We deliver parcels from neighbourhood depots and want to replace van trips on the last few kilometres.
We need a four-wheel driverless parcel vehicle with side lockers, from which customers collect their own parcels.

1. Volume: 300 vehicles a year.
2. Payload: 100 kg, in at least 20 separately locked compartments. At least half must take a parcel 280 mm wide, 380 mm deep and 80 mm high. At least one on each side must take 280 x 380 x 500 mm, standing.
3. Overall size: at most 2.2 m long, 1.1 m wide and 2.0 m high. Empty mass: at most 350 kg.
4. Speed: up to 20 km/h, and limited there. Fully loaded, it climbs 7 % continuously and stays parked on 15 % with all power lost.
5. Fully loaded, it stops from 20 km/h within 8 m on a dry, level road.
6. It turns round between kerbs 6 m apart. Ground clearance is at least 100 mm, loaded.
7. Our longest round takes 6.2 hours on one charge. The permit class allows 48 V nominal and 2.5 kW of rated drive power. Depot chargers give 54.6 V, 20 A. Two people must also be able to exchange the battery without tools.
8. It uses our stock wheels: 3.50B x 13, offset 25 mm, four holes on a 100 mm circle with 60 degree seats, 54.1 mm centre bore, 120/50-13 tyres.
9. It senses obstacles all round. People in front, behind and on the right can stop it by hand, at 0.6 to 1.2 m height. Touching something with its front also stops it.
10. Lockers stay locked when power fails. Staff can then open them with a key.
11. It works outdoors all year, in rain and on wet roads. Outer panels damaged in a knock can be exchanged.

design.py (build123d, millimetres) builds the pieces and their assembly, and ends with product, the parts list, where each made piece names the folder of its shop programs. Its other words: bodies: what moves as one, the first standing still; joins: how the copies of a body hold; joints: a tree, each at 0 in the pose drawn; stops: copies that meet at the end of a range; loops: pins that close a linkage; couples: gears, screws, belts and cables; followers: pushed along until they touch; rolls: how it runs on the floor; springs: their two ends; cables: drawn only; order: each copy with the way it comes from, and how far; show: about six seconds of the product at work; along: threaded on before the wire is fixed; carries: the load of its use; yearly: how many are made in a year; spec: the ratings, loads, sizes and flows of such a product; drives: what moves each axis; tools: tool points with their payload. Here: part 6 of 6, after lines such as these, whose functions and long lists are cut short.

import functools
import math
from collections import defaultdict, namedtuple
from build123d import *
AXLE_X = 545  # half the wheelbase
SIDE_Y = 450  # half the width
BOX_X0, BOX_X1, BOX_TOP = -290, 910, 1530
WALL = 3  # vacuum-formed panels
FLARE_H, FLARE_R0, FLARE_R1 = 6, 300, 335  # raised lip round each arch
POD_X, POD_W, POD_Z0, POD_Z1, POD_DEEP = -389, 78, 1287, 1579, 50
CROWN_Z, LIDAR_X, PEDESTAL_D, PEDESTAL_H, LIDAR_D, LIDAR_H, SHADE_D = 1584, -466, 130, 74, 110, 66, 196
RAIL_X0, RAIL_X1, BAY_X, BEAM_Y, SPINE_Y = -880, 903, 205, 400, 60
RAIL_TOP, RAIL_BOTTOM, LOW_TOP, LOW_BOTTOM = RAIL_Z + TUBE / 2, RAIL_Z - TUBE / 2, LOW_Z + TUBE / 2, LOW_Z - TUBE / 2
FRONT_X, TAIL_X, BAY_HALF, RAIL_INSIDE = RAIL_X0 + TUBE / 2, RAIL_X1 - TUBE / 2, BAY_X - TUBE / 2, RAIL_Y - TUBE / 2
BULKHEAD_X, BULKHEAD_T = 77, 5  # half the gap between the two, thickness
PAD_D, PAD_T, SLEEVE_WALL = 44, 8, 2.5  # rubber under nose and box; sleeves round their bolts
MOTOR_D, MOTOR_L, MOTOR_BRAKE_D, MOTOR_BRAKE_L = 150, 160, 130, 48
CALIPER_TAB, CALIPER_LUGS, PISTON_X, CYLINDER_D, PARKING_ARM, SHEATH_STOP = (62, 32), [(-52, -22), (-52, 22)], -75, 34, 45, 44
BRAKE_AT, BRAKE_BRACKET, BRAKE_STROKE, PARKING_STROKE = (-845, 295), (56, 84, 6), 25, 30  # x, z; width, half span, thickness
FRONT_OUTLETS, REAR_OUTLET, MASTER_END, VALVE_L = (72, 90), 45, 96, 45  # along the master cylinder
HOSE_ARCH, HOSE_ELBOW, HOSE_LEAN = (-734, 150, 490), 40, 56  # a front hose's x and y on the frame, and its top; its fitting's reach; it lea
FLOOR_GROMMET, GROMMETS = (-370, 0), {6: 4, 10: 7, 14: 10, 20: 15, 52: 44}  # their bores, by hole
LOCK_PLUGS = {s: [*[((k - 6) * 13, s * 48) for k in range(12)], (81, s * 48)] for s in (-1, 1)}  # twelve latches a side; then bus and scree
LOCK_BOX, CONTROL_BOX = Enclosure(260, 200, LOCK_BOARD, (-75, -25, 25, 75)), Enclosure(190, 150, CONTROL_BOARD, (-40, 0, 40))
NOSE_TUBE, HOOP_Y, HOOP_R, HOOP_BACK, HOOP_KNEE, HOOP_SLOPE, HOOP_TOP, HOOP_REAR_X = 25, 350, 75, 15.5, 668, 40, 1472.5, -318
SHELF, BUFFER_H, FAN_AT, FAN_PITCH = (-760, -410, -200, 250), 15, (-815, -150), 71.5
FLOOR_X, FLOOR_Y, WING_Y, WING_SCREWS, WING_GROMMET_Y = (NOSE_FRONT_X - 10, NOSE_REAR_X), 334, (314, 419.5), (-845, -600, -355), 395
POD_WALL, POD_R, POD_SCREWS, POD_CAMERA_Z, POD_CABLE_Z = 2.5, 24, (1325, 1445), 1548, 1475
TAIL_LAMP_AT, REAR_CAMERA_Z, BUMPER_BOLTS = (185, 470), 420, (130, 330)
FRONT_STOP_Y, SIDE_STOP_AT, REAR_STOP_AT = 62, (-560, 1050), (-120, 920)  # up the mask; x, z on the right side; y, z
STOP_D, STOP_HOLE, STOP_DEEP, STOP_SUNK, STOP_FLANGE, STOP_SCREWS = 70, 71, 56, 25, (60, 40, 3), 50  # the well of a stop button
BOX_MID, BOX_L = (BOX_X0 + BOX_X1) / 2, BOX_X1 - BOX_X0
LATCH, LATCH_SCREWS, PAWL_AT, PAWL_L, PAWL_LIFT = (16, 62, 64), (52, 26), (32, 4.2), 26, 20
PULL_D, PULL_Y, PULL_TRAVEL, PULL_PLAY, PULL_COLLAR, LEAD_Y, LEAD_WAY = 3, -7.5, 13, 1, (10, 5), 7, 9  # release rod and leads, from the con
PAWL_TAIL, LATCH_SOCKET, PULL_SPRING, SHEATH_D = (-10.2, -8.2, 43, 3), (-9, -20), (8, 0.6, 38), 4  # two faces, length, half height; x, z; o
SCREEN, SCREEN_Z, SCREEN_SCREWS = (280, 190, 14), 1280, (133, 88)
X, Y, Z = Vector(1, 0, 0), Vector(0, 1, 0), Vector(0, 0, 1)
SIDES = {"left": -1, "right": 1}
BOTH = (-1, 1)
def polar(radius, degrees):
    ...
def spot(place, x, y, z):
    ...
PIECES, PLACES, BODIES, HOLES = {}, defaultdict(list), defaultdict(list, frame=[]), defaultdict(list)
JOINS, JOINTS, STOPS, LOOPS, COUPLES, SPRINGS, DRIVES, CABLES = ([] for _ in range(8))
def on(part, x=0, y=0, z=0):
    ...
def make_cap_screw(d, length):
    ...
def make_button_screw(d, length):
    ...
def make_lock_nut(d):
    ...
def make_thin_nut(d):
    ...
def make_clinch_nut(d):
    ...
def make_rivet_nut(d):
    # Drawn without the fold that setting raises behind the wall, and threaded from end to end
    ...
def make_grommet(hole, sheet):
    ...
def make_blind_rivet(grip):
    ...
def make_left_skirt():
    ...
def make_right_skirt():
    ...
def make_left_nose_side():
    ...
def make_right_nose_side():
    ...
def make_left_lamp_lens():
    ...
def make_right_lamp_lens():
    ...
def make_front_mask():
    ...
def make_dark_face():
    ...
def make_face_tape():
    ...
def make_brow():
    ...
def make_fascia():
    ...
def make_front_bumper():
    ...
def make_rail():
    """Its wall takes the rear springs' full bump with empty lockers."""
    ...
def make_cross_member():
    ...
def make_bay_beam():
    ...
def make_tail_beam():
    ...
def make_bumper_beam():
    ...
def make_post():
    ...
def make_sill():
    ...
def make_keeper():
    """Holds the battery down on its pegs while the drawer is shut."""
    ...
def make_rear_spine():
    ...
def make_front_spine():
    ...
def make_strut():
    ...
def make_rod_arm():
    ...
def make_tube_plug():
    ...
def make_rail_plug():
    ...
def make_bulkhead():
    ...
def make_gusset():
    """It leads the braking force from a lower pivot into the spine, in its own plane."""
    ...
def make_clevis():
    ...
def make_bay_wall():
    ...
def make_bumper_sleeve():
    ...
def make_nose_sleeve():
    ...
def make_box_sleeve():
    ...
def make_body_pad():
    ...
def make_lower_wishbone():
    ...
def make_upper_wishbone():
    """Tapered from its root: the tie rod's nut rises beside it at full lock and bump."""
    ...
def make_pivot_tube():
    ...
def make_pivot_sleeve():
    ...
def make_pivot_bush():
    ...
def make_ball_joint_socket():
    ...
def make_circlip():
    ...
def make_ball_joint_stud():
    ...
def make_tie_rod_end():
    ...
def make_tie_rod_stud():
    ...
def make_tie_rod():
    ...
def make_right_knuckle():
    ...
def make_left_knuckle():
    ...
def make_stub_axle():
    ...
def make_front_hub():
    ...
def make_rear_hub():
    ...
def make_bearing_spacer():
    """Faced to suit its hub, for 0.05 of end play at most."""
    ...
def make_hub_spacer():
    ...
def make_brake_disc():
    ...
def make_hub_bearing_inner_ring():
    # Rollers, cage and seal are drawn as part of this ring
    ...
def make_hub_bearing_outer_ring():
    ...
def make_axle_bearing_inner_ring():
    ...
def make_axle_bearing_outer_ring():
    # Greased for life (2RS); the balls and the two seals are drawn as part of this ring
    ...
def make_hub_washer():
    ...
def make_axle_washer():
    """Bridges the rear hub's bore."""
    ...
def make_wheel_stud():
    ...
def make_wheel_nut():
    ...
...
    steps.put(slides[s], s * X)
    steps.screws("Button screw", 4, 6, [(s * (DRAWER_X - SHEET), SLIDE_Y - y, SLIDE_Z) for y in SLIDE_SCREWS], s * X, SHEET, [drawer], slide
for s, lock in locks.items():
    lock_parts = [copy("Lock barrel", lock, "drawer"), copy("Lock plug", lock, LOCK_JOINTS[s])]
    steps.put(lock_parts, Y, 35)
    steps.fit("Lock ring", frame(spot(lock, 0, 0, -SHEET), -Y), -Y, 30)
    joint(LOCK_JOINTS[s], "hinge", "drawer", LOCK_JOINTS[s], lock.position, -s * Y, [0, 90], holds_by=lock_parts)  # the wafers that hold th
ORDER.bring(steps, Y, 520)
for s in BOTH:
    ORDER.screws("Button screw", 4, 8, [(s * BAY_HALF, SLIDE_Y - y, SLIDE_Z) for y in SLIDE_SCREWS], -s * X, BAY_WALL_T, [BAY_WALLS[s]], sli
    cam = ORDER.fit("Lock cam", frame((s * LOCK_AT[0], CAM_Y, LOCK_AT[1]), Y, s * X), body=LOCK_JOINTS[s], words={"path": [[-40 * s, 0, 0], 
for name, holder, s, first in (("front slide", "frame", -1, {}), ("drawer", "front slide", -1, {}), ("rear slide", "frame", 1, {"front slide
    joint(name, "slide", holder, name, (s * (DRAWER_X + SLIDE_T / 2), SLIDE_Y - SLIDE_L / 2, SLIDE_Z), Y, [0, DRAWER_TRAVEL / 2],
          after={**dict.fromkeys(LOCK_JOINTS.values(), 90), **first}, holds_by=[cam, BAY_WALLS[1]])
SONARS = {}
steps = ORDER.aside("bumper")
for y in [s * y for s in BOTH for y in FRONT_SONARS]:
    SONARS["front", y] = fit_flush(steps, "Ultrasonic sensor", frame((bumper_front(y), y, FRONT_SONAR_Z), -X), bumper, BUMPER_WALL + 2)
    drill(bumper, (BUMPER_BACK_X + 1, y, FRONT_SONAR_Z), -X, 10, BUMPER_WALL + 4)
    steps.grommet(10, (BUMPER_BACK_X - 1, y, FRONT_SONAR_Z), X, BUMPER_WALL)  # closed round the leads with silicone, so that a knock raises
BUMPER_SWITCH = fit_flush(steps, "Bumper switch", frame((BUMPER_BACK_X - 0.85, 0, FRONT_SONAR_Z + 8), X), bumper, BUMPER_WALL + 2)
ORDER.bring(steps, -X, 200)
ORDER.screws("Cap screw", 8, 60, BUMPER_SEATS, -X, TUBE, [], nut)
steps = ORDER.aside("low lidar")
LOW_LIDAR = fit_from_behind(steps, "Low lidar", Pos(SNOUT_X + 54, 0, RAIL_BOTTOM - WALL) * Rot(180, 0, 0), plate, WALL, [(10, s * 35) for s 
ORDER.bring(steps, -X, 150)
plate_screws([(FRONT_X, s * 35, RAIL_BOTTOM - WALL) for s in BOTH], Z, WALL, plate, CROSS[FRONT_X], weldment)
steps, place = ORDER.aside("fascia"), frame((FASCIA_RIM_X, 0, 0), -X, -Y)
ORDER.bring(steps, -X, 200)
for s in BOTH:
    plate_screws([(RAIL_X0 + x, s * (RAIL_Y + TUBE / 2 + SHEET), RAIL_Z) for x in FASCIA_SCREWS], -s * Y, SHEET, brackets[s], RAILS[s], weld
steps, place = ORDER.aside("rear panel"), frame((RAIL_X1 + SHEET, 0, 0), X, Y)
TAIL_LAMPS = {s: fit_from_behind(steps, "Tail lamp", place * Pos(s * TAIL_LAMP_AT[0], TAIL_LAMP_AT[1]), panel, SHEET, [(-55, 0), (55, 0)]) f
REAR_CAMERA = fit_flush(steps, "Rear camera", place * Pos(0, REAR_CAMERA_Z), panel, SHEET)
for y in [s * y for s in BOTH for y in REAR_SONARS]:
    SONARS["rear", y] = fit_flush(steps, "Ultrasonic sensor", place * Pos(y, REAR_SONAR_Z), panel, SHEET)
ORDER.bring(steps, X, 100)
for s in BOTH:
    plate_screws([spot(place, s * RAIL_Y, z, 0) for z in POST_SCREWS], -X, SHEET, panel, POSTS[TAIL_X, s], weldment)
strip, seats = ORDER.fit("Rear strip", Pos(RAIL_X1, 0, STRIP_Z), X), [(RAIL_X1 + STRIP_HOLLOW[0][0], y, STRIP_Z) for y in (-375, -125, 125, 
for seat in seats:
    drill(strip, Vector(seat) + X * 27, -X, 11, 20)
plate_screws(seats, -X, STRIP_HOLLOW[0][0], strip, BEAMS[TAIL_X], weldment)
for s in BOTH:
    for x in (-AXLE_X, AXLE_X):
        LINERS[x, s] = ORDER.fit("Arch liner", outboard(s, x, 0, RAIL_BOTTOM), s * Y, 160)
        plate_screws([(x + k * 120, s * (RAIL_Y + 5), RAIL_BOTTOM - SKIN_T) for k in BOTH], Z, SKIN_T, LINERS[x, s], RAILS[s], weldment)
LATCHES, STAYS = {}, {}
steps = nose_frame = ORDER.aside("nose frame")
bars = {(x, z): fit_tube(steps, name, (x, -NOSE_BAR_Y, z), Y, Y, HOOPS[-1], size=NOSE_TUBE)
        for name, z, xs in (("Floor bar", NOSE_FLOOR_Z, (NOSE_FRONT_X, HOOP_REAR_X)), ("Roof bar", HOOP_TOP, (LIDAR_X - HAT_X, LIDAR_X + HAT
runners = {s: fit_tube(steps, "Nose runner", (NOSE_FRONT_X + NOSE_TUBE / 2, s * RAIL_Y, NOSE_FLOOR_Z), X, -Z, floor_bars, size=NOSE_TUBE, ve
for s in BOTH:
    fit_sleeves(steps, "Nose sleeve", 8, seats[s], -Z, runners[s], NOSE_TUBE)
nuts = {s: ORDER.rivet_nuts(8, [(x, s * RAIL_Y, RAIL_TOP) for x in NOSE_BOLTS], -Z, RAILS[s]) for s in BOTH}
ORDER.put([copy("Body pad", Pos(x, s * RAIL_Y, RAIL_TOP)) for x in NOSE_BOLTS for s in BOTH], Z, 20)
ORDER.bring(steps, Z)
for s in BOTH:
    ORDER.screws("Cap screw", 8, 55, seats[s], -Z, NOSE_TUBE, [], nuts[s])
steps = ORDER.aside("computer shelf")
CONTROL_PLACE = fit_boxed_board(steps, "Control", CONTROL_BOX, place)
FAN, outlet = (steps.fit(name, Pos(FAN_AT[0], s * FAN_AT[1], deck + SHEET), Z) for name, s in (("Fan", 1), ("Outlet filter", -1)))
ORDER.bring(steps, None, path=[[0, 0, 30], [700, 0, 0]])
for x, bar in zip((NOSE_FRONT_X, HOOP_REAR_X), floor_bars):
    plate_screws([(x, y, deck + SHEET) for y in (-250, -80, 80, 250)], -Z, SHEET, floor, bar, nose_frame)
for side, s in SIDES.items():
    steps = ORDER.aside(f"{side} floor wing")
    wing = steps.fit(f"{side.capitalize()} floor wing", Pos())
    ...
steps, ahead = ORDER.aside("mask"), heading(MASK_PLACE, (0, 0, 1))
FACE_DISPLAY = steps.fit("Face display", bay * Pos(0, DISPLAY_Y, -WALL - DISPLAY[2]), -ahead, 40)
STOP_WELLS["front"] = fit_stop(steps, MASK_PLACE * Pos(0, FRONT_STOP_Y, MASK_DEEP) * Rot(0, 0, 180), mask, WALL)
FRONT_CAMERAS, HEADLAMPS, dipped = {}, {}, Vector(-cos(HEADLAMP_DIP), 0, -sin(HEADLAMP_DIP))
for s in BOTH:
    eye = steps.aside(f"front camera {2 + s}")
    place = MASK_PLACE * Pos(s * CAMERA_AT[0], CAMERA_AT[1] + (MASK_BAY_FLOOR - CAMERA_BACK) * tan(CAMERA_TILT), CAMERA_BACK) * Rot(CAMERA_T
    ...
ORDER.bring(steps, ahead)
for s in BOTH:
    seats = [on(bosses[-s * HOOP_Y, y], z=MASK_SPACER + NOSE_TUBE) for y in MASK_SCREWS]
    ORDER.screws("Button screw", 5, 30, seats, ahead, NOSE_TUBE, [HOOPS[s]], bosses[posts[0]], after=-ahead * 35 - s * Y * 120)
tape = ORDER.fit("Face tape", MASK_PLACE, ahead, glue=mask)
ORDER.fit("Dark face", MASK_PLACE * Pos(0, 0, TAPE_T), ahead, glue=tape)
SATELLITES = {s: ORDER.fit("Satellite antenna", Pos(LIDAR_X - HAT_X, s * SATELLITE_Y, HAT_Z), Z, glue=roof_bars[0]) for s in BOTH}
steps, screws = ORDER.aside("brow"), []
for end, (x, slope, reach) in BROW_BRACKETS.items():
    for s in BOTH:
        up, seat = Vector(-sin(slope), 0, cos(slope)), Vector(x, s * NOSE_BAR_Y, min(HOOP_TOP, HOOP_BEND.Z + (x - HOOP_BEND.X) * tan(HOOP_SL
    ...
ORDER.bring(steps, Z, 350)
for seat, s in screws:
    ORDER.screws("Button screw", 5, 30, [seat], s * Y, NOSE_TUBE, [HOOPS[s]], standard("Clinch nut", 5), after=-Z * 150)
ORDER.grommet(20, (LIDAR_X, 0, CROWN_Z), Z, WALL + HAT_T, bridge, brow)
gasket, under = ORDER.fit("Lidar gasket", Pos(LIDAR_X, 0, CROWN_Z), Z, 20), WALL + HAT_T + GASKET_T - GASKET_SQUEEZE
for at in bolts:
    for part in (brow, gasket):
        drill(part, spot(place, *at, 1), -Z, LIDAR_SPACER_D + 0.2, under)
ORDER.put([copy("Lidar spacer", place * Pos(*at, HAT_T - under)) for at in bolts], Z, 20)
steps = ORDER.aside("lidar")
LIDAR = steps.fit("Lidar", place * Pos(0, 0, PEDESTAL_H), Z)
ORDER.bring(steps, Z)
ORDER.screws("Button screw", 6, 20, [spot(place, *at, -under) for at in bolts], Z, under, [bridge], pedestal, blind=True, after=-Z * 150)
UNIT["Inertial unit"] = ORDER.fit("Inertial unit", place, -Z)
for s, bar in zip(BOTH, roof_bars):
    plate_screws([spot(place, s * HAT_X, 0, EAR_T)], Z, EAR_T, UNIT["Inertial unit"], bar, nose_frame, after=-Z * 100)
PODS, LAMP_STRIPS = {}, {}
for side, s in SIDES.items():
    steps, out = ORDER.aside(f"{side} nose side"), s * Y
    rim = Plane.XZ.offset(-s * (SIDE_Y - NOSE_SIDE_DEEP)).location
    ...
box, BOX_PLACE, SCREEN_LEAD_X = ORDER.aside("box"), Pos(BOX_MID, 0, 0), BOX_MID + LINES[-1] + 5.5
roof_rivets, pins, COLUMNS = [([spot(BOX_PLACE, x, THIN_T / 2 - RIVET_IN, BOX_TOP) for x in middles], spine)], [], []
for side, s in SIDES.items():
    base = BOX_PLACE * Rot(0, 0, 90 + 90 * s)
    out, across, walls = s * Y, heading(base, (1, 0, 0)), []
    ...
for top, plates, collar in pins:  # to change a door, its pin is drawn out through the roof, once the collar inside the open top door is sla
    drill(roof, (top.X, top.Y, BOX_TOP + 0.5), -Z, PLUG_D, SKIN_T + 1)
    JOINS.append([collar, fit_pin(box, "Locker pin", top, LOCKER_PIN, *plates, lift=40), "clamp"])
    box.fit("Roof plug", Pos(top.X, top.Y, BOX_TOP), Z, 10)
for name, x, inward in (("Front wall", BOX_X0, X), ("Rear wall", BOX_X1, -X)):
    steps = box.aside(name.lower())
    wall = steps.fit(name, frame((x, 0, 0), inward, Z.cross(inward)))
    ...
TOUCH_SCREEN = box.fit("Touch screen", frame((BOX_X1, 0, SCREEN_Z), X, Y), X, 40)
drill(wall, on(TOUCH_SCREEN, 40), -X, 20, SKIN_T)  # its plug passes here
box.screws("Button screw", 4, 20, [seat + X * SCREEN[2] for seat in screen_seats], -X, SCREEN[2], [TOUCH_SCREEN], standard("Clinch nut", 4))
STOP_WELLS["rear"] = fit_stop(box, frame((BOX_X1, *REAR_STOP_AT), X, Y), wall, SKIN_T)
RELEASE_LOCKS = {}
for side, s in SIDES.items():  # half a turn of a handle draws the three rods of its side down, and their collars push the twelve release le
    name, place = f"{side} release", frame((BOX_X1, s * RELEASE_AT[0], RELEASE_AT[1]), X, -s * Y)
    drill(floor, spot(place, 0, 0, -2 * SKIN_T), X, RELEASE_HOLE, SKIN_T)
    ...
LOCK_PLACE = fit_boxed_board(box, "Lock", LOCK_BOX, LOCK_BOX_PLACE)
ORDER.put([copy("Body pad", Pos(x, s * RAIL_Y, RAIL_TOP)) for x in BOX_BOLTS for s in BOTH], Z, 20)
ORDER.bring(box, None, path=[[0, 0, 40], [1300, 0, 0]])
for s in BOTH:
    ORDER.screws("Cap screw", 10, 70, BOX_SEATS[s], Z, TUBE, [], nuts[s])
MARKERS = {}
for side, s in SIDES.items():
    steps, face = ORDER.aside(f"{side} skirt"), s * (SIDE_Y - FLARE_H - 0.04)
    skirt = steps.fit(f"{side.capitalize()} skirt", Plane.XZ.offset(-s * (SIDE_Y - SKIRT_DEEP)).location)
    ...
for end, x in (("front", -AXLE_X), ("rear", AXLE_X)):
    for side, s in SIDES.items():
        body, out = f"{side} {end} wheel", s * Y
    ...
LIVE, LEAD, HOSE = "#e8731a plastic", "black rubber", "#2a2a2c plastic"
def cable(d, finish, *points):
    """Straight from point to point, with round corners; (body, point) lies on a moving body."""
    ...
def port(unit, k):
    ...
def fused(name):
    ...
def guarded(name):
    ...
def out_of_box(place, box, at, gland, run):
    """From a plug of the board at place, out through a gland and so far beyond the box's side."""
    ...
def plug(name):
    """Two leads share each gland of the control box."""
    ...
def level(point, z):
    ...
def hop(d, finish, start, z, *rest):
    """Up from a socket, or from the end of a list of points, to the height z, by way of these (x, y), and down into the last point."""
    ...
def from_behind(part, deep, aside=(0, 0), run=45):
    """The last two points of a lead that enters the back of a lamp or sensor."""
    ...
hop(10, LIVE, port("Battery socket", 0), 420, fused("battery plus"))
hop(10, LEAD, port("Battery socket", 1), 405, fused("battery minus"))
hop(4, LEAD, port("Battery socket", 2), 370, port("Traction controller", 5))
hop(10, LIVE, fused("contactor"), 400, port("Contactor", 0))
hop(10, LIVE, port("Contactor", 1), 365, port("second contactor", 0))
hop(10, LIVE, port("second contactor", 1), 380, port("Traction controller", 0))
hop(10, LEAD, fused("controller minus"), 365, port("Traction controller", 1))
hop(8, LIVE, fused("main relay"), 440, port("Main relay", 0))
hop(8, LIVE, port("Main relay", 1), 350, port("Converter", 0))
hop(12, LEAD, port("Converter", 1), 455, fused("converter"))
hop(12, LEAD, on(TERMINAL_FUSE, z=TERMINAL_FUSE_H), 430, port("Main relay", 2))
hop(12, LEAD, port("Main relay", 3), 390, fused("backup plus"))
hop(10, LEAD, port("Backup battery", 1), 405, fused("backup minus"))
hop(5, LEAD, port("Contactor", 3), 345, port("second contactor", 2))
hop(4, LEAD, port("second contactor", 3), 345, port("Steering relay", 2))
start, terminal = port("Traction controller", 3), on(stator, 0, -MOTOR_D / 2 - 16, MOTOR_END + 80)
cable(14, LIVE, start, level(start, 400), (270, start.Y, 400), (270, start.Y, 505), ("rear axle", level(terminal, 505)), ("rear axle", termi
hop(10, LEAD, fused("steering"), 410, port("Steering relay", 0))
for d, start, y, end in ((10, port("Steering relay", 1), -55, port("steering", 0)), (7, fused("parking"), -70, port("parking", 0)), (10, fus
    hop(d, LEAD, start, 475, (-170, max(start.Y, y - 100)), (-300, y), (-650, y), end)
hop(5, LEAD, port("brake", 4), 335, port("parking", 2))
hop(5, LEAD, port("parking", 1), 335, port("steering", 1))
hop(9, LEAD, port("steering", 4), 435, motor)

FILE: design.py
hop(8, LEAD, port("brake", 0), 375, Vector(BRAKE_AT[0], -BRAKE_BRACKET[1] - 66, BRAKE_AT[1] + 34))
hop(4, LEAD, port("brake", 1), 390, Vector(BRAKE_AT[0], BRAKE_BRACKET[1] + 22, BRAKE_AT[1] + 16))
start, end = port("parking", 4), spot(PARKING_PLACE, 18, 0, -20)
cable(5, LEAD, start, level(start, 490), (-600, end.Y, 490), (80, end.Y, 490), (130, end.Y, end.Z), end)

# The looms of the chassis come down from the nose through one grommet.
lanes = iter([Vector(FLOOR_GROMMET[0] + 8 * i, FLOOR_GROMMET[1] + 8 * k, 0) for i in range(-2, 3) for k in range(-2, 3) if i * i + k * k < 6])
heights = iter(range(776, 909, 7))


def loom(d, start, z, *rest, end=(), finish=LEAD):
    start, lane, high = start if isinstance(start, list) else [start], next(lanes), next(heights)
    cable(d, finish, *start, level(start[-1], high), level(lane, high), level(lane, z), *[(*p, z) if len(tuple(p)) == 2 else p for p in rest], *end)


def into_stop(name, run):
    return [on(STOP_WELLS[name], 0, -STOP_D / 2 - out, SCREEN_LEAD_X - BOX_X1) for out in (run, 0)]


def down_into(point):
    return (point.X, point.Y), point


AHEAD_X, TAIL_LOOM_X = -AXLE_X - BULKHEAD_X - 40, TAIL_X - 75
loom(5, port("Computer", 0), 520, (AHEAD_X, 0), on(LOW_LIDAR, 42, 0, RAIL_BOTTOM - WALL - 520))
loom(5, plug("front bus"), 460, (AHEAD_X, -100), *down_into(port("brake", 3)))
loom(4, guarded("bumper"), 420, (AHEAD_X, 20), (RAIL_X0, 0), level(Vector(RAIL_X0, 0), on(BUMPER_SWITCH).Z), on(BUMPER_SWITCH, z=18))
loom(7, plug("supply"), 510, (-100, -240), *down_into(fused("board")))
loom(7, port("Computer", 13), 525, (-90, -225), *down_into(fused("computer")))
loom(6, guarded("supply"), 466, (-80, -210), *down_into(fused("safety")))
loom(6, guarded("contactors"), 500, *down_into(port("Contactor", 2)))
loom(4, guarded("torque off"), 517, *down_into(port("Traction controller", 4)))
loom(4, guarded("service brake"), 450, (AHEAD_X + 20, -100), *down_into(port("brake", 5)))
terminal = on(motor_brake, 0, -MOTOR_BRAKE_D / 2 - 8, MOTOR_END - MOTOR_BRAKE_L + 16)
loom(5, guarded("spring brake"), 545, (-90, -123), (260, -123), (290, -200, 480), end=[("rear axle", level(terminal, 480)), ("rear axle", terminal)])
loom(5, plug("traction bus"), 535, *down_into(port("Traction controller", 2)))
loom(4, guarded("rear"), 545, (-100, -130), (TAIL_LOOM_X - 60, -130), (TAIL_LOOM_X, REAR_STOP_AT[0], 615), *into_stop("rear", REAR_STOP_AT[1] - STOP_D / 2 - 615))
loom(4, port("Computer", 12), 545, (-110, -140), (TAIL_LOOM_X - 70, -140), (TAIL_LOOM_X, 0, REAR_CAMERA_Z), on(REAR_CAMERA, z=-22))
loom(4, plug("tail lamps"), 545, (-120, -150), (TAIL_LOOM_X - 50, -150), *from_behind(TAIL_LAMPS[-1], 0, (-2.2, 0), 80))
cable(4, LEAD, *from_behind(TAIL_LAMPS[-1], 0, (2.2, 0), 60)[::-1], *from_behind(TAIL_LAMPS[1], 0, run=60))
for end, run in (("front", 105), ("rear", 45)):  # the ultrasonic sensors of each end hang on one LIN wire
    chain = [SONARS[key] for key in sorted(SONARS) if key[0] == end]
    for a, b in zip(chain, chain[1:]):
        cable(3.5, LEAD, *from_behind(a, 22, (0, 1.75), run)[::-1], *from_behind(b, 22, (0, -1.75), run))
    back, tip = from_behind(chain[0], 22, (0, -1.75), run + 15)
    if end == "front":
        loom(3.5, plug("front sonars"), 410, (AHEAD_X, -40), (RAIL_X0 + 5, -110), (RAIL_X0 + 5, back.Y), (RAIL_X0 + 5, back.Y, back.Z), tip)
    else:
        loom(3.5, plug("rear sonars"), 545, (-130, -160), (back.X, -160), (back.X, back.Y, 480), back, tip)
for d, finish, part, deep, z, end in ((4, LEAD, MAIN_SWITCH, 40, 492, port("Main relay", 4)), (8, LIVE, CHARGE_SOCKET, 30, 484, fused("charger"))):
    back, tip = from_behind(part, deep, run=12 * d)
    loom(d, [tip, back], z, (-100, -180), *down_into(end), finish=finish)


def out_of_lock_box(at, gland, run):
    return out_of_box(LOCK_PLACE, LOCK_BOX, at, -gland, run)


def into_latch(name, riser, passage, s, lane):
    """Through the bearer and up the column's conduit."""
    end, aside = spot(LATCHES[name][2], LATCH_SOCKET[0], LATCH[1], 0) + Z * LATCH_SOCKET[1], Vector(*polar(2.8, 72 * lane))
    through, way = passage + Vector(aside.X, 0, aside.Y), spot(riser, 0, LEAD_Y, 0) + aside
    return [through - Y * (s * 60), through + Y * (s * 38), level(way, passage.Z - 8), level(way, end.Z), end - Y * (s * 12), end]


*bus, outside = out_of_lock_box(LOCK_PLUGS[-1][-1], LOCK_BOX.glands[0], 75)
loom(5, plug("locks"), 545, (-80, -115), (BAY_X + 35, -115), (outside.X, outside.Y), outside, *bus[::-1])
cable(3.5, LEAD, *out_of_lock_box(LOCK_PLUGS[1][-1], LOCK_BOX.glands[0], 45), (SCREEN_LEAD_X - 60, 145, 615), (SCREEN_LEAD_X, 40, 615), (SCREEN_LEAD_X, 40, SCREEN_Z), on(TOUCH_SCREEN, 40))

# Each latch has its own four-core lead from the lock board. Each release rod has a Bowden cable, which passes between rail and bearer.
for side, s in SIDES.items():
    plugs = iter(LOCK_PLUGS[s][-2::-1])
    for gland, (_, k, names, riser, passage) in zip(LOCK_BOX.glands[1:], sorted((c for c in COLUMNS if c[0] == s), key=lambda c: c[4].X)):
        for lane, name in enumerate(names):
            cable(3, LEAD, *out_of_lock_box(next(plugs), gland, 65 + 15 * k + 3 * lane), *into_latch(name, riser, passage, s, lane))
        (back, tip), end = from_behind(RELEASE_LOCKS[s], 40, (5 * (k - 1), 0), 170), spot(riser, 0, PULL_Y, PULL_FOOT)
        below = level(end, RAIL_TOP + PAD_T / 2)
        turn = below + (level(passage, below.Z) - below) * 2.5
        way = [(back.X, turn.Y + 38 * s, turn.Z), level(passage, turn.Z)] if turn.X > back.X else [turn]
        cable(SHEATH_D, HOSE, (f"{side} release", tip), back, *way, below, (f"{side} release rod {'ABC'[k]}", end))

# In the nose.
hop(5, LEAD, plug("computer"), 765, port("Computer", 6))
hop(5, LEAD, port("Computer", 4), 765, port("Router", 0))
hop(3, LEAD, plug("fan"), 720, (-790, 258), (-790, 0), on(FAN, z=25))
hop(4, LEAD, plug("safety"), 740, guarded("board"))
for name, (back, tip) in (("front", into_stop("front", 25)), ("side", into_stop("side", 120)), ("reset", from_behind(RESET_BUTTON, 30)), ("pilot", from_behind(CHARGE_SOCKET, 30, (0, 6.5)))):
    cable(4, LEAD, guarded(name), level(guarded(name), max(back.Z, 750)), back, tip)
for k, (part, d) in enumerate(((FACE_DISPLAY, 6), (FRONT_CAMERAS[1], 4), (FRONT_CAMERAS[-1], 4)), 1):
    back, tip = from_behind(part, 0, run=60)
    cable(d, LEAD, port("Computer", k), level(port("Computer", k), back.Z - 90), back, tip)
start = port("Computer", 7)
cable(6, LEAD, start, level(start, 1000), (LIDAR_X, 90, 1300), (LIDAR_X, 90, HAT_Z + 45), (LIDAR_X, 0, HAT_Z + 45), on(LIDAR))
start, end = port("Computer", 8), port("Inertial unit", 1)
cable(5, LEAD, start, level(start, 1000), level(end, 1300), end)
for s in BOTH:
    start, end = port("Inertial unit", 1 + s), on(SATELLITES[s], 24.5, 0, 6)
    cable(3, LEAD, start, level(start, start.Z - 25), (LIDAR_X, end.Y, start.Z - 25), (LIDAR_X, end.Y, end.Z), end)
for s, k in ((-1, 9), (1, 10)):
    (eye, antenna), hole_x = PODS[s], POD_X + 10
    for start, end, dx in ((port("Computer", k), on(eye, 0, -15, 12), -2), (port("Router", 1 + (s > 0)), on(antenna, 0, 45, 12), 2)):
        x, inside = hole_x + dx, s * (HOOP_Y + 50)
        cable(3, LEAD, start, level(start, 1000), (x, s * (HOOP_Y - 60), 1200), (x, inside, 1260), (x, inside, POD_CABLE_Z), (x, end.Y, POD_CABLE_Z), end)
    lamp = HEADLAMPS[-s]
    back, tip = from_behind(lamp, 20, (0, 5), 60)
    start = plug("left lamps" if s < 0 else "right lamps")
    cable(4, LEAD, *start, level(start[-1], 750), (SHELF[0], s * 220, 750), back, tip)
    strip_in, strip_out = (from_behind(LAMP_STRIPS[s], 0, (dx, 0), 30) for dx in (-2.2, 2.2))
    cable(4, LEAD, *from_behind(lamp, 20, (0, -5), 50)[::-1], *strip_in)
    back, tip = from_behind(MARKERS[s], 0, run=SIDE_Y - FLARE_H - WING_GROMMET_Y)
    cable(3, LEAD, *strip_out[::-1], level(strip_out[0], WING_Z + 40), level(back, WING_Z + 40), back, tip)
start, (back, tip) = port("Computer", 11), from_behind(SERVICE_SOCKET, 26)
cable(5, LEAD, start, level(start, back.Z - 100), back, tip)

# Brake lines end in hoses with slack for steering and springs; two Bowden cables pull the rear calipers' levers.
for (end, s), caliper_copy in CALIPERS.items():
    if end == "front":
        body, inlet, high = f"{'left' if s < 0 else 'right'} knuckle", on(caliper_copy, PISTON_X, 0, -30), 425 + 10 * s
        start = Vector(BRAKE_AT[0] + 16, BRAKE_BRACKET[1] + FRONT_OUTLETS[s > 0], BRAKE_AT[1])
        (x, y, top), elbow = HOSE_ARCH, inlet - Y * (s * HOSE_ELBOW)  # the hose arches from the line's upturned end down to its elbow fitting
        run = [(x, s * y, high), (x, s * y, top), (body, level(elbow - X * HOSE_LEAN, top)), (body, elbow)]
    else:
        body, inlet, high = "rear axle", on(caliper_copy, PISTON_X - 12, 0, -22) - Z * 22, 450
        start, lane = on(LIMITER, z=VALVE_L) + Y * (5 * s), 64 + 5 * s
        run = [(AHEAD_X, lane, 470), (-300, lane, 470), (0, s * 200, 480), (BAY_X + 60, s * 255, 480), (BAY_X + 120, s * 285, 330),
               (body, (inlet.X, s * 285, 330)), (body, (inlet.X, s * 285, inlet.Z))]
    cable(6, HOSE, start, start + X * 35, level(start + X * 35, high), *run, (body, inlet))
for side, s in SIDES.items():
    start, lever = spot(PARKING_PLACE, s * 11, 0, 114), on(LEVERS[side], PARKING_ARM, 0, -32) - X * 7
    cable(6, HOSE, ("parking rod", start), start + Y * (70 + 10 * s), (BAY_X + 85 + 10 * s, start.Y + 70 + 10 * s, 530), (BAY_X + 100 + 10 * s, s * 240, 530),
          (BAY_X + 110, s * 290, 400), ("rear axle", (BAY_X + 130, s * 300, lever.Z)), ("rear axle", lever - X * 70), (f"{side} parking lever", lever))


if __name__ == "__main__":
    assembly = Compound(children=[
        *[place * make_left_skirt() for place in PLACES["Left skirt"]],  # Left skirt
        *[place * make_right_skirt() for place in PLACES["Right skirt"]],  # Right skirt
        *[place * make_left_nose_side() for place in PLACES["Left nose side"]],  # Left nose side
        *[place * make_right_nose_side() for place in PLACES["Right nose side"]],  # Right nose side
        *[place * make_left_lamp_lens() for place in PLACES["Left lamp lens"]],  # Left lamp lens
        *[place * make_right_lamp_lens() for place in PLACES["Right lamp lens"]],  # Right lamp lens
        *[place * make_front_mask() for place in PLACES["Front mask"]],  # Front mask
        *[place * make_dark_face() for place in PLACES["Dark face"]],  # Dark face
        *[place * make_face_tape() for place in PLACES["Face tape"]],  # Face tape
        *[place * make_brow() for place in PLACES["Brow"]],  # Brow
        *[place * make_fascia() for place in PLACES["Fascia"]],  # Fascia
        *[place * make_front_bumper() for place in PLACES["Front bumper"]],  # Front bumper
        *[place * make_rail() for place in PLACES["Rail"]],  # Rail
        *[place * make_cross_member() for place in PLACES["Cross member"]],  # Cross member
        *[place * make_bay_beam() for place in PLACES["Bay beam"]],  # Bay beam
        *[place * make_tail_beam() for place in PLACES["Tail beam"]],  # Tail beam
        *[place * make_bumper_beam() for place in PLACES["Bumper beam"]],  # Bumper beam
        *[place * make_post() for place in PLACES["Post"]],  # Post
        *[place * make_sill() for place in PLACES["Sill"]],  # Sill
        *[place * make_keeper() for place in PLACES["Keeper"]],  # Keeper
        *[place * make_rear_spine() for place in PLACES["Rear spine"]],  # Rear spine
        *[place * make_front_spine() for place in PLACES["Front spine"]],  # Front spine
        *[place * make_strut() for place in PLACES["Strut"]],  # Strut
        *[place * make_rod_arm() for place in PLACES["Rod arm"]],  # Rod arm
        *[place * make_tube_plug() for place in PLACES["Tube plug"]],  # Tube plug
        *[place * make_rail_plug() for place in PLACES["Rail plug"]],  # Rail plug
        *[place * make_bulkhead() for place in PLACES["Bulkhead"]],  # Bulkhead
        *[place * make_gusset() for place in PLACES["Gusset"]],  # Gusset
        *[place * make_clevis() for place in PLACES["Clevis"]],  # Clevis
        *[place * make_bay_wall() for place in PLACES["Bay wall"]],  # Bay wall
        *[place * make_bumper_sleeve() for place in PLACES["Bumper sleeve"]],  # Bumper sleeve
        *[place * make_nose_sleeve() for place in PLACES["Nose sleeve"]],  # Nose sleeve

        *[place * make_box_sleeve() for place in PLACES["Box sleeve"]],  # Box sleeve
        *[place * make_body_pad() for place in PLACES["Body pad"]],  # Body pad
        *[place * make_lower_wishbone() for place in PLACES["Lower wishbone"]],  # Lower wishbone
        *[place * make_upper_wishbone() for place in PLACES["Upper wishbone"]],  # Upper wishbone
        *[place * make_pivot_tube() for place in PLACES["Pivot tube"]],  # Pivot tube
        *[place * make_pivot_sleeve() for place in PLACES["Pivot sleeve"]],  # Pivot sleeve
        *[place * make_pivot_bush() for place in PLACES["Pivot bush"]],  # Pivot bush
        *[place * make_ball_joint_socket() for place in PLACES["Ball joint socket"]],  # Ball joint socket
        *[place * make_circlip() for place in PLACES["Circlip"]],  # Circlip
        *[place * make_ball_joint_stud() for place in PLACES["Ball joint stud"]],  # Ball joint stud
        *[place * make_tie_rod_end() for place in PLACES["Tie rod end"]],  # Tie rod end
        *[place * make_tie_rod_stud() for place in PLACES["Tie rod stud"]],  # Tie rod stud
        *[place * make_tie_rod() for place in PLACES["Tie rod"]],  # Tie rod
        *[place * make_right_knuckle() for place in PLACES["Right knuckle"]],  # Right knuckle
        *[place * make_left_knuckle() for place in PLACES["Left knuckle"]],  # Left knuckle
        *[place * make_stub_axle() for place in PLACES["Stub axle"]],  # Stub axle
        *[place * make_front_hub() for place in PLACES["Front hub"]],  # Front hub
        *[place * make_rear_hub() for place in PLACES["Rear hub"]],  # Rear hub
        *[place * make_bearing_spacer() for place in PLACES["Bearing spacer"]],  # Bearing spacer
        *[place * make_hub_spacer() for place in PLACES["Hub spacer"]],  # Hub spacer
        *[place * make_brake_disc() for place in PLACES["Brake disc"]],  # Brake disc
        *[place * make_hub_bearing_inner_ring() for place in PLACES["Hub bearing inner ring"]],  # Hub bearing inner ring
        *[place * make_hub_bearing_outer_ring() for place in PLACES["Hub bearing outer ring"]],  # Hub bearing outer ring
        *[place * make_axle_bearing_inner_ring() for place in PLACES["Axle bearing inner ring"]],  # Axle bearing inner ring
        *[place * make_axle_bearing_outer_ring() for place in PLACES["Axle bearing outer ring"]],  # Axle bearing outer ring
        *[place * make_hub_washer() for place in PLACES["Hub washer"]],  # Hub washer
        *[place * make_axle_washer() for place in PLACES["Axle washer"]],  # Axle washer
        *[place * make_wheel_stud() for place in PLACES["Wheel stud"]],  # Wheel stud
        *[place * make_wheel_nut() for place in PLACES["Wheel nut"]],  # Wheel nut
        *[place * make_front_caliper() for place in PLACES["Front caliper"]],  # Front caliper
        *[place * make_left_rear_caliper() for place in PLACES["Left rear caliper"]],  # Left rear caliper
        *[place * make_right_rear_caliper() for place in PLACES["Right rear caliper"]],  # Right rear caliper
        *[place * make_parking_lever() for place in PLACES["Parking lever"]],  # Parking lever
        *[place * make_front_damper_body() for place in PLACES["Front damper body"]],  # Front damper body
        *[place * make_front_damper_rod() for place in PLACES["Front damper rod"]],  # Front damper rod
        *[place * make_front_spring() for place in PLACES["Front spring"]],  # Front spring
        *[place * make_front_damper_ball() for place in PLACES["Front damper ball"]],  # Front damper ball
        *[place * make_rear_damper_body() for place in PLACES["Rear damper body"]],  # Rear damper body
        *[place * make_rear_damper_rod() for place in PLACES["Rear damper rod"]],  # Rear damper rod
        *[place * make_rear_spring() for place in PLACES["Rear spring"]],  # Rear spring
        *[place * make_rear_damper_ball() for place in PLACES["Rear damper ball"]],  # Rear damper ball
        *[place * make_steering_housing() for place in PLACES["Steering housing"]],  # Steering housing
        *[place * make_steering_rack() for place in PLACES["Steering rack"]],  # Steering rack
        *[place * make_steering_bellows() for place in PLACES["Steering bellows"]],  # Steering bellows
        *[place * make_steering_pinion() for place in PLACES["Steering pinion"]],  # Steering pinion
        *[place * make_steering_stator() for place in PLACES["Steering stator"]],  # Steering stator
        *[place * make_steering_rotor() for place in PLACES["Steering rotor"]],  # Steering rotor
        *[place * make_gear_case() for place in PLACES["Gear case"]],  # Gear case
        *[place * make_differential() for place in PLACES["Differential"]],  # Differential
        *[place * make_countershaft() for place in PLACES["Countershaft"]],  # Countershaft
        *[place * make_traction_rotor() for place in PLACES["Traction rotor"]],  # Traction rotor
        *[place * make_traction_stator() for place in PLACES["Traction stator"]],  # Traction stator
        *[place * make_traction_brake() for place in PLACES["Traction brake"]],  # Traction brake
        *[place * make_case_ring() for place in PLACES["Case ring"]],  # Case ring
        *[place * make_half_shaft() for place in PLACES["Half shaft"]],  # Half shaft
        *[place * make_hub_key() for place in PLACES["Hub key"]],  # Hub key
        *[place * make_shaft_seal() for place in PLACES["Shaft seal"]],  # Shaft seal
        *[place * make_axle_flange() for place in PLACES["Axle flange"]],  # Axle flange
        *[place * make_axle_tube() for place in PLACES["Axle tube"]],  # Axle tube
        *[place * make_bearing_housing() for place in PLACES["Bearing housing"]],  # Bearing housing
        *[place * make_caliper_plate() for place in PLACES["Caliper plate"]],  # Caliper plate
        *[place * make_trailing_arm() for place in PLACES["Trailing arm"]],  # Trailing arm
        *[place * make_arm_plate() for place in PLACES["Arm plate"]],  # Arm plate
        *[place * make_pivot_block() for place in PLACES["Pivot block"]],  # Pivot block
        *[place * make_bore_circlip() for place in PLACES["Bore circlip"]],  # Bore circlip
        *[place * make_rod_end_body() for place in PLACES["Rod end body"]],  # Rod end body
        *[place * make_rod_end_ball() for place in PLACES["Rod end ball"]],  # Rod end ball
        *[place * make_pivot_race() for place in PLACES["Pivot race"]],  # Pivot race
        *[place * make_pivot_ball() for place in PLACES["Pivot ball"]],  # Pivot ball
        *[place * make_ball_spacer() for place in PLACES["Ball spacer"]],  # Ball spacer
        *[place * make_lateral_rod() for place in PLACES["Lateral rod"]],  # Lateral rod
        *[place * make_brake_bracket() for place in PLACES["Brake bracket"]],  # Brake bracket
        *[place * make_brake_tie() for place in PLACES["Brake tie"]],  # Brake tie
        *[place * make_brake_actuator() for place in PLACES["Brake actuator"]],  # Brake actuator
        *[place * make_brake_push_rod() for place in PLACES["Brake push rod"]],  # Brake push rod
        *[place * make_link_socket() for place in PLACES["Link socket"]],  # Link socket
        *[place * make_push_link() for place in PLACES["Push link"]],  # Push link
        *[place * make_master_cylinder() for place in PLACES["Master cylinder"]],  # Master cylinder
        *[place * make_pressure_limiter() for place in PLACES["Pressure limiter"]],  # Pressure limiter
        *[place * make_master_piston() for place in PLACES["Master piston"]],  # Master piston
        *[place * make_master_spring() for place in PLACES["Master spring"]],  # Master spring
        *[place * make_parking_puller() for place in PLACES["Parking puller"]],  # Parking puller
        *[place * make_parking_rod() for place in PLACES["Parking rod"]],  # Parking rod
        *[place * make_tyre() for place in PLACES["Tyre"]],  # Tyre
        *[place * make_rim() for place in PLACES["Rim"]],  # Rim
        *[place * make_wheel_dish() for place in PLACES["Wheel dish"]],  # Wheel dish
        *[place * make_wheel_cover() for place in PLACES["Wheel cover"]],  # Wheel cover
        *[place * make_skirt_hanger() for place in PLACES["Skirt hanger"]],  # Skirt hanger
        *[place * make_arch_hanger() for place in PLACES["Arch hanger"]],  # Arch hanger
        *[place * make_fascia_bracket() for place in PLACES["Fascia bracket"]],  # Fascia bracket
        *[place * make_right_fascia_bracket() for place in PLACES["Right fascia bracket"]],  # Right fascia bracket
        *[place * make_arch_liner() for place in PLACES["Arch liner"]],  # Arch liner
        *[place * make_belly_plate() for place in PLACES["Belly plate"]],  # Belly plate
        *[place * make_power_tray() for place in PLACES["Power tray"]],  # Power tray
        *[place * make_stone_guard() for place in PLACES["Stone guard"]],  # Stone guard
        *[place * make_front_tray() for place in PLACES["Front tray"]],  # Front tray
        *[place * make_sensor_plate() for place in PLACES["Sensor plate"]],  # Sensor plate
        *[place * make_rear_panel() for place in PLACES["Rear panel"]],  # Rear panel
        *[place * make_rear_strip() for place in PLACES["Rear strip"]],  # Rear strip
        *[place * make_sensor_window() for place in PLACES["Sensor window"]],  # Sensor window
        *[place * make_battery_drawer() for place in PLACES["Battery drawer"]],  # Battery drawer
        *[place * make_battery_peg() for place in PLACES["Battery peg"]],  # Battery peg
        *[place * make_battery_cover() for place in PLACES["Battery cover"]],  # Battery cover
        *[place * make_outer_slide() for place in PLACES["Outer slide"]],  # Outer slide
        *[place * make_middle_slide() for place in PLACES["Middle slide"]],  # Middle slide
        *[place * make_inner_slide() for place in PLACES["Inner slide"]],  # Inner slide
        *[place * make_lock_barrel() for place in PLACES["Lock barrel"]],  # Lock barrel
        *[place * make_lock_plug() for place in PLACES["Lock plug"]],  # Lock plug
        *[place * make_lock_cam() for place in PLACES["Lock cam"]],  # Lock cam
        *[place * make_lock_ring() for place in PLACES["Lock ring"]],  # Lock ring
        *[place * make_battery() for place in PLACES["Battery"]],  # Battery
        *[place * make_traction_controller() for place in PLACES["Traction controller"]],  # Traction controller
        *[place * make_converter() for place in PLACES["Converter"]],  # Converter
        *[place * make_backup_battery() for place in PLACES["Backup battery"]],  # Backup battery
        *[place * make_terminal_fuse() for place in PLACES["Terminal fuse"]],  # Terminal fuse
        *[place * make_safety_controller() for place in PLACES["Safety controller"]],  # Safety controller
        *[place * make_fuse_box() for place in PLACES["Fuse box"]],  # Fuse box
        *[place * make_contactor() for place in PLACES["Contactor"]],  # Contactor
        *[place * make_main_relay() for place in PLACES["Main relay"]],  # Main relay
        *[place * make_steering_relay() for place in PLACES["Steering relay"]],  # Steering relay
        *[place * make_battery_socket() for place in PLACES["Battery socket"]],  # Battery socket
        *[place * make_motor_controller() for place in PLACES["Motor controller"]],  # Motor controller
        *[place * make_computer() for place in PLACES["Computer"]],  # Computer
        *[place * make_router() for place in PLACES["Router"]],  # Router
        *[place * make_inertial_unit() for place in PLACES["Inertial unit"]],  # Inertial unit
        *[place * make_control_board() for place in PLACES["Control board"]],  # Control board
        *[place * make_lock_board() for place in PLACES["Lock board"]],  # Lock board
        *[place * make_lidar() for place in PLACES["Lidar"]],  # Lidar
        *[place * make_low_lidar() for place in PLACES["Low lidar"]],  # Low lidar
        *[place * make_front_camera() for place in PLACES["Front camera"]],  # Front camera
        *[place * make_side_camera() for place in PLACES["Side camera"]],  # Side camera
        *[place * make_rear_camera() for place in PLACES["Rear camera"]],  # Rear camera
        *[place * make_ultrasonic_sensor() for place in PLACES["Ultrasonic sensor"]],  # Ultrasonic sensor
        *[place * make_bumper_switch() for place in PLACES["Bumper switch"]],  # Bumper switch
        *[place * make_sensor_sleeve() for place in PLACES["Sensor sleeve"]],  # Sensor sleeve
        *[place * make_headlamp() for place in PLACES["Headlamp"]],  # Headlamp
        *[place * make_headlamp_bezel() for place in PLACES["Headlamp bezel"]],  # Headlamp bezel
        *[place * make_lamp_strip() for place in PLACES["Lamp strip"]],  # Lamp strip
        *[place * make_side_marker() for place in PLACES["Side marker"]],  # Side marker
        *[place * make_reflector() for place in PLACES["Reflector"]],  # Reflector
        *[place * make_tail_lamp() for place in PLACES["Tail lamp"]],  # Tail lamp
        *[place * make_face_display() for place in PLACES["Face display"]],  # Face display
        *[place * make_touch_screen() for place in PLACES["Touch screen"]],  # Touch screen
        *[place * make_antenna() for place in PLACES["Antenna"]],  # Antenna
        *[place * make_satellite_antenna() for place in PLACES["Satellite antenna"]],  # Satellite antenna
        *[place * make_stop_button() for place in PLACES["Stop button"]],  # Stop button
        *[place * make_stop_well() for place in PLACES["Stop well"]],  # Stop well
        *[place * make_reset_button() for place in PLACES["Reset button"]],  # Reset button
        *[place * make_main_switch() for place in PLACES["Main switch"]],  # Main switch
        *[place * make_service_socket() for place in PLACES["Service socket"]],  # Service socket
        *[place * make_charge_socket() for place in PLACES["Charge socket"]],  # Charge socket
        *[place * make_release_lock() for place in PLACES["Release lock"]],  # Release lock
        *[place * make_release_handle() for place in PLACES["Release handle"]],  # Release handle
        *[place * make_panel_nut() for place in PLACES["Panel nut"]],  # Panel nut
        *[place * make_fan() for place in PLACES["Fan"]],  # Fan
        *[place * make_outlet_filter() for place in PLACES["Outlet filter"]],  # Outlet filter
        *[place * make_shelf_buffer() for place in PLACES["Shelf buffer"]],  # Shelf buffer
        *[place * make_loom_clamp() for place in PLACES["Loom clamp"]],  # Loom clamp
        *[place * make_mask_spacer() for place in PLACES["Mask spacer"]],  # Mask spacer
        *[place * make_nose_hoop() for place in PLACES["Nose hoop"]],  # Nose hoop
        *[place * make_floor_bar() for place in PLACES["Floor bar"]],  # Floor bar
        *[place * make_roof_bar() for place in PLACES["Roof bar"]],  # Roof bar
        *[place * make_nose_runner() for place in PLACES["Nose runner"]],  # Nose runner
        *[place * make_lidar_bridge() for place in PLACES["Lidar bridge"]],  # Lidar bridge
        *[place * make_lidar_pedestal() for place in PLACES["Lidar pedestal"]],  # Lidar pedestal
        *[place * make_lidar_gasket() for place in PLACES["Lidar gasket"]],  # Lidar gasket
        *[place * make_lidar_spacer() for place in PLACES["Lidar spacer"]],  # Lidar spacer
        *[place * make_front_brow_bracket() for place in PLACES["Front brow bracket"]],  # Front brow bracket
        *[place * make_rear_brow_bracket() for place in PLACES["Rear brow bracket"]],  # Rear brow bracket
        *[place * make_brow_pad() for place in PLACES["Brow pad"]],  # Brow pad
        *[place * make_left_brow_seal() for place in PLACES["Left brow seal"]],  # Left brow seal
        *[place * make_right_brow_seal() for place in PLACES["Right brow seal"]],  # Right brow seal
        *[place * make_nose_seal() for place in PLACES["Nose seal"]],  # Nose seal
        *[place * make_camera_bracket() for place in PLACES["Camera bracket"]],  # Camera bracket
        *[place * make_lidar_shade() for place in PLACES["Lidar shade"]],  # Lidar shade
        *[place * make_nose_floor() for place in PLACES["Nose floor"]],  # Nose floor
        *[place * make_right_floor_wing() for place in PLACES["Right floor wing"]],  # Right floor wing
        *[place * make_left_floor_wing() for place in PLACES["Left floor wing"]],  # Left floor wing
        *[place * make_wing_seal() for place in PLACES["Wing seal"]],  # Wing seal
        *[place * make_mask_seal() for place in PLACES["Mask seal"]],  # Mask seal
        *[place * make_computer_shelf() for place in PLACES["Computer shelf"]],  # Computer shelf
        *[place * make_side_bracket() for place in PLACES["Side bracket"]],  # Side bracket
        *[place * make_lamp_back() for place in PLACES["Lamp back"]],  # Lamp back
        *[place * make_pod_cover() for place in PLACES["Pod cover"]],  # Pod cover
        *[place * make_pod_plate() for place in PLACES["Pod plate"]],  # Pod plate
        *[place * make_hatch_well() for place in PLACES["Hatch well"]],  # Hatch well
        *[place * make_switch_plate() for place in PLACES["Switch plate"]],  # Switch plate
        *[place * make_push_latch() for place in PLACES["Push latch"]],  # Push latch
        *[place * make_push_plunger() for place in PLACES["Push plunger"]],  # Push plunger
        *[place * make_push_strike() for place in PLACES["Push strike"]],  # Push strike
        *[place * make_striker() for place in PLACES["Striker"]],  # Striker
        *[place * make_striker_packer() for place in PLACES["Striker packer"]],  # Striker packer
        *[place * make_stay_foot() for place in PLACES["Stay foot"]],  # Stay foot
        *[place * make_stay_arm() for place in PLACES["Stay arm"]],  # Stay arm
        *[place * make_stay_track() for place in PLACES["Stay track"]],  # Stay track
        *[place * make_stay_buffer() for place in PLACES["Stay buffer"]],  # Stay buffer
        *[place * make_small_door() for place in PLACES["Small door"]],  # Small door
        *[place * make_medium_door() for place in PLACES["Medium door"]],  # Medium door
        *[place * make_large_door() for place in PLACES["Large door"]],  # Large door
        *[place * make_tall_door() for place in PLACES["Tall door"]],  # Tall door
        *[place * make_hatch() for place in PLACES["Hatch"]],  # Hatch
        *[place * make_small_seal_base() for place in PLACES["Small seal base"]],  # Small seal base
        *[place * make_small_seal() for place in PLACES["Small seal"]],  # Small seal
        *[place * make_medium_seal_base() for place in PLACES["Medium seal base"]],  # Medium seal base
        *[place * make_medium_seal() for place in PLACES["Medium seal"]],  # Medium seal
        *[place * make_large_seal_base() for place in PLACES["Large seal base"]],  # Large seal base
        *[place * make_large_seal() for place in PLACES["Large seal"]],  # Large seal
        *[place * make_tall_seal_base() for place in PLACES["Tall seal base"]],  # Tall seal base
        *[place * make_tall_seal() for place in PLACES["Tall seal"]],  # Tall seal
        *[place * make_door_bush() for place in PLACES["Door bush"]],  # Door bush
        *[place * make_locker_pin() for place in PLACES["Locker pin"]],  # Locker pin
        *[place * make_hatch_pin() for place in PLACES["Hatch pin"]],  # Hatch pin
        *[place * make_roof_plug() for place in PLACES["Roof plug"]],  # Roof plug
        *[place * make_pin_clip() for place in PLACES["Pin clip"]],  # Pin clip
        *[place * make_pin_collar() for place in PLACES["Pin collar"]],  # Pin collar
        *[place * make_latch_case() for place in PLACES["Latch case"]],  # Latch case
        *[place * make_latch_pawl() for place in PLACES["Latch pawl"]],  # Latch pawl
        *[place * make_left_latch_case() for place in PLACES["Left latch case"]],  # Left latch case
        *[place * make_left_latch_pawl() for place in PLACES["Left latch pawl"]],  # Left latch pawl
        *[place * make_box_floor() for place in PLACES["Box floor"]],  # Box floor
        *[place * make_box_roof() for place in PLACES["Box roof"]],  # Box roof
        *[place * make_front_wall() for place in PLACES["Front wall"]],  # Front wall
        *[place * make_rear_wall() for place in PLACES["Rear wall"]],  # Rear wall
        *[place * make_bearer() for place in PLACES["Bearer"]],  # Bearer
        *[place * make_box_spine() for place in PLACES["Box spine"]],  # Box spine
        *[place * make_divider() for place in PLACES["Divider"]],  # Divider
        *[place * make_end_divider() for place in PLACES["End divider"]],  # End divider
        *[place * make_rear_divider() for place in PLACES["Rear divider"]],  # Rear divider
        *[place * make_shelf() for place in PLACES["Shelf"]],  # Shelf
        *[place * make_end_shelf() for place in PLACES["End shelf"]],  # End shelf
        *[place * make_face_frame() for place in PLACES["Face frame"]],  # Face frame
        *[place * make_outer_conduit() for place in PLACES["Outer conduit"]],  # Outer conduit
        *[place * make_middle_conduit() for place in PLACES["Middle conduit"]],  # Middle conduit
        *[place * make_conduit_bush() for place in PLACES["Conduit bush"]],  # Conduit bush
        *[place * make_release_rod() for place in PLACES["Release rod"]],  # Release rod
        *[place * make_release_collar() for place in PLACES["Release collar"]],  # Release collar
        *[place * make_release_stop() for place in PLACES["Release stop"]],  # Release stop
        *[place * make_release_spring() for place in PLACES["Release spring"]],  # Release spring
        *[place * make_lock_box() for place in PLACES["Lock box"]],  # Lock box
        *[place * make_lock_box_lid() for place in PLACES["Lock box lid"]],  # Lock box lid
        *[place * make_control_box() for place in PLACES["Control box"]],  # Control box
        *[place * make_control_box_lid() for place in PLACES["Control box lid"]],  # Control box lid
        *[place * make_cap_screw(10, 180) for place in PLACES["Cap screw M10x180"]],  # Cap screw M10x180
        *[place * make_lock_nut(10) for place in PLACES["Lock nut M10"]],  # Lock nut M10
        *[place * make_cap_screw(10, 65) for place in PLACES["Cap screw M10x65"]],  # Cap screw M10x65
        *[place * make_lock_nut(16) for place in PLACES["Lock nut M16"]],  # Lock nut M16
        *[place * make_button_screw(6, 16) for place in PLACES["Button screw M6x16"]],  # Button screw M6x16
        *[place * make_cap_screw(8, 16) for place in PLACES["Cap screw M8x16"]],  # Cap screw M8x16
        *[place * make_lock_nut(12) for place in PLACES["Lock nut M12"]],  # Lock nut M12
        *[place * make_cap_screw(8, 25) for place in PLACES["Cap screw M8x25"]],  # Cap screw M8x25
        *[place * make_lock_nut(8) for place in PLACES["Lock nut M8"]],  # Lock nut M8
        *[place * make_thin_nut(12) for place in PLACES["Thin nut M12"]],  # Thin nut M12
        *[place * make_cap_screw(8, 20) for place in PLACES["Cap screw M8x20"]],  # Cap screw M8x20
        *[place * make_button_screw(6, 20) for place in PLACES["Button screw M6x20"]],  # Button screw M6x20
        *[place * make_cap_screw(10, 55) for place in PLACES["Cap screw M10x55"]],  # Cap screw M10x55
        *[place * make_thin_nut(16) for place in PLACES["Thin nut M16"]],  # Thin nut M16
        *[place * make_thin_nut(8) for place in PLACES["Thin nut M8"]],  # Thin nut M8
        *[place * make_cap_screw(6, 16) for place in PLACES["Cap screw M6x16"]],  # Cap screw M6x16
        *[place * make_rivet_nut(5) for place in PLACES["Rivet nut M5"]],  # Rivet nut M5
        *[place * make_button_screw(5, 16) for place in PLACES["Button screw M5x16"]],  # Button screw M5x16
        *[place * make_button_screw(5, 12) for place in PLACES["Button screw M5x12"]],  # Button screw M5x12
        *[place * make_clinch_nut(5) for place in PLACES["Clinch nut M5"]],  # Clinch nut M5
        *[place * make_button_screw(5, 10) for place in PLACES["Button screw M5x10"]],  # Button screw M5x10
        *[place * make_button_screw(4, 6) for place in PLACES["Button screw M4x6"]],  # Button screw M4x6
        *[place * make_button_screw(4, 8) for place in PLACES["Button screw M4x8"]],  # Button screw M4x8
        *[place * make_rivet_nut(8) for place in PLACES["Rivet nut M8"]],  # Rivet nut M8
        *[place * make_grommet(10, 4) for place in PLACES["Grommet 10x4"]],  # Grommet 10x4
        *[place * make_cap_screw(8, 60) for place in PLACES["Cap screw M8x60"]],  # Cap screw M8x60
        *[place * make_button_screw(4, 10) for place in PLACES["Button screw M4x10"]],  # Button screw M4x10
        *[place * make_cap_screw(8, 55) for place in PLACES["Cap screw M8x55"]],  # Cap screw M8x55
        *[place * make_clinch_nut(4) for place in PLACES["Clinch nut M4"]],  # Clinch nut M4
        *[place * make_button_screw(3, 6) for place in PLACES["Button screw M3x6"]],  # Button screw M3x6
        *[place * make_button_screw(4, 12) for place in PLACES["Button screw M4x12"]],  # Button screw M4x12
        *[place * make_button_screw(4, 30) for place in PLACES["Button screw M4x30"]],  # Button screw M4x30

        *[place * make_grommet(52, 2) for place in PLACES["Grommet 52x2"]],  # Grommet 52x2
        *[place * make_grommet(6, 1.5) for place in PLACES["Grommet 6x1.5"]],  # Grommet 6x1.5
        *[place * make_button_screw(3, 8) for place in PLACES["Button screw M3x8"]],  # Button screw M3x8
        *[place * make_button_screw(5, 30) for place in PLACES["Button screw M5x30"]],  # Button screw M5x30
        *[place * make_grommet(20, 6) for place in PLACES["Grommet 20x6"]],  # Grommet 20x6
        *[place * make_grommet(14, 5) for place in PLACES["Grommet 14x5"]],  # Grommet 14x5
        *[place * make_button_screw(4, 25) for place in PLACES["Button screw M4x25"]],  # Button screw M4x25
        *[place * make_blind_rivet(4.5) for place in PLACES["Blind rivet grip 4.5"]],  # Blind rivet grip 4.5
        *[place * make_rivet_nut(10) for place in PLACES["Rivet nut M10"]],  # Rivet nut M10
        *[place * make_blind_rivet(2.7) for place in PLACES["Blind rivet grip 2.7"]],  # Blind rivet grip 2.7
        *[place * make_blind_rivet(3.5) for place in PLACES["Blind rivet grip 3.5"]],  # Blind rivet grip 3.5
        *[place * make_blind_rivet(3.2) for place in PLACES["Blind rivet grip 3.2"]],  # Blind rivet grip 3.2
        *[place * make_blind_rivet(2.4) for place in PLACES["Blind rivet grip 2.4"]],  # Blind rivet grip 2.4
        *[place * make_blind_rivet(3.6) for place in PLACES["Blind rivet grip 3.6"]],  # Blind rivet grip 3.6
        *[place * make_button_screw(4, 20) for place in PLACES["Button screw M4x20"]],  # Button screw M4x20
        *[place * make_grommet(14, 3) for place in PLACES["Grommet 14x3"]],  # Grommet 14x3
        *[place * make_blind_rivet(7.7) for place in PLACES["Blind rivet grip 7.7"]],  # Blind rivet grip 7.7
        *[place * make_blind_rivet(3.0) for place in PLACES["Blind rivet grip 3.0"]],  # Blind rivet grip 3.0
        *[place * make_cap_screw(10, 70) for place in PLACES["Cap screw M10x70"]],  # Cap screw M10x70
    ])

product = {
    "name": "Driverless parcel vehicle with side lockers",
    "yearly": 300,
    "pieces": PIECES,
    "bodies": dict(BODIES),
    "joins": JOINS,
    "joints": JOINTS,
    "stops": STOPS,
    "loops": LOOPS,
    "couples": COUPLES,
    "followers": FOLLOWERS,
    "springs": SPRINGS,
    "drives": DRIVES,
    "rolls": {"along": [-1, 0, 0], "wheels": [[name, tyre] for name, tyre in TYRES.items()], "driven_by": "left rear wheel"},
    # Supply rails; each cable has the cores of its supply, return and signals.
    # 48 V: battery (130 Ah, 100 A fuse) > socket > fuse box, whose minus bar takes every return, and from there:
    #       80 A > two contactors in series > traction controller (58 A rated, 95 A for seconds) > motor with its Hall sensors;
    #       20 A > main relay > converter. The depot's 54.6 V 20 A charger > charging socket > 30 A and diode.
    # 12 V: converter (50 A), and backup battery > 60 A on its terminal > main relay > 60 A, > fuse box, and from there:
    #       7.5 A, 1 mm2 > safety controller > coils of the contactors and the steering relay (1.4 A) and of the motor's spring brake (2.5 A);
    #       40 A, 6 mm2 > steering relay > controller > steering motor with its angle sensor (21 A, 32 A peak);
    #       40 A, 6 mm2 > controller > brake actuator (30 A) and pressure sensor; 15 A > controller > parking actuator (8 A);
    #       15 A > computer > lidars, five cameras, display, inertial unit with its two antennas, router with its two, service socket;
    #       10 A, 1.5 mm2 > control board, which has a fuse for each plug: 2 A, 0.35 mm2 > lamps; 0.5 A, 0.25 mm2 > fan, ultrasonic sensors (LIN) and buses;
    #             3 A, 0.5 mm2 > lock board (RS-485) > 24 latches (1.5 A, one at a time) and touch screen.
    # The main switch works the main relay's coil from the backup battery; with it off, nothing draws from either battery and the spring brake is on.
    # Stop circuit: each of the three stop buttons and the bumper switch has two NC contacts on a four-core lead of its own to the safety controller, whose
    #       test pulses find a short or a bridge. A stop or a fault latches until the reset button behind the hatch is pressed and both contactors' mirror
    #       contacts are closed. At once the controller takes the traction torque off and has the service brake applied. Steering relay, contactors and
    #       spring brake drop 3 s later, at rest (20 km/h takes 2.1 s at 0.3 g); the backup battery carries that time if the pack fails.
    #       The charging socket's pilot contact, and the control board when it withdraws its run signal, stop the vehicle in the same way, without latching.
    # CAN joins computer, control board, battery and the four motor controllers; after 100 ms without it, traction and brake controller brake by themselves.
    # Two clamps carry the long looms; the ties that hold all leads to the frame every 200 mm are not drawn
    "cables": CABLES,
    "order": ORDER,
    "tools": [{"on": "Box floor-1", "at": [BOX_MID, 0, 900], "payload_kg": 100}],
    "carries": [{"on": ["Box floor-1"], "newtons": 1000}],
    "show": [
        {"move": {"traction": 240, "parking brake": 0}, "seconds": 1.5},
        {"move": {"steering": 40}, "seconds": 0.6},
        {"move": {"steering": -40}, "seconds": 0.9},
        {"move": {"steering": 0, "traction": 330}, "seconds": 0.8},
        {"move": {"brake": 20, "parking brake": 25, "left front spring": -10, "right front spring": -10}, "seconds": 0.4},
        {"move": {"left door B1 latch": PAWL_LIFT, "left door C3 latch": PAWL_LIFT, "left front spring": 0, "right front spring": 0}, "seconds": 0.3},
        {"move": {"left door B1": 95, "left door C3": 95}, "seconds": 1.5},
    ],
    # The mass is an estimate. The watts are the traction motor's; the hours are those of the 4 kWh that a cold, aged pack still gives, at a mean draw of 615 W.
    "spec": {"size": [1980, 1000, 1730], "grams": 313000, "volts": 48, "watts": 2500, "run_hours": 6.5, "mates": [["Front hub-1", "PCD 100"]]},
}
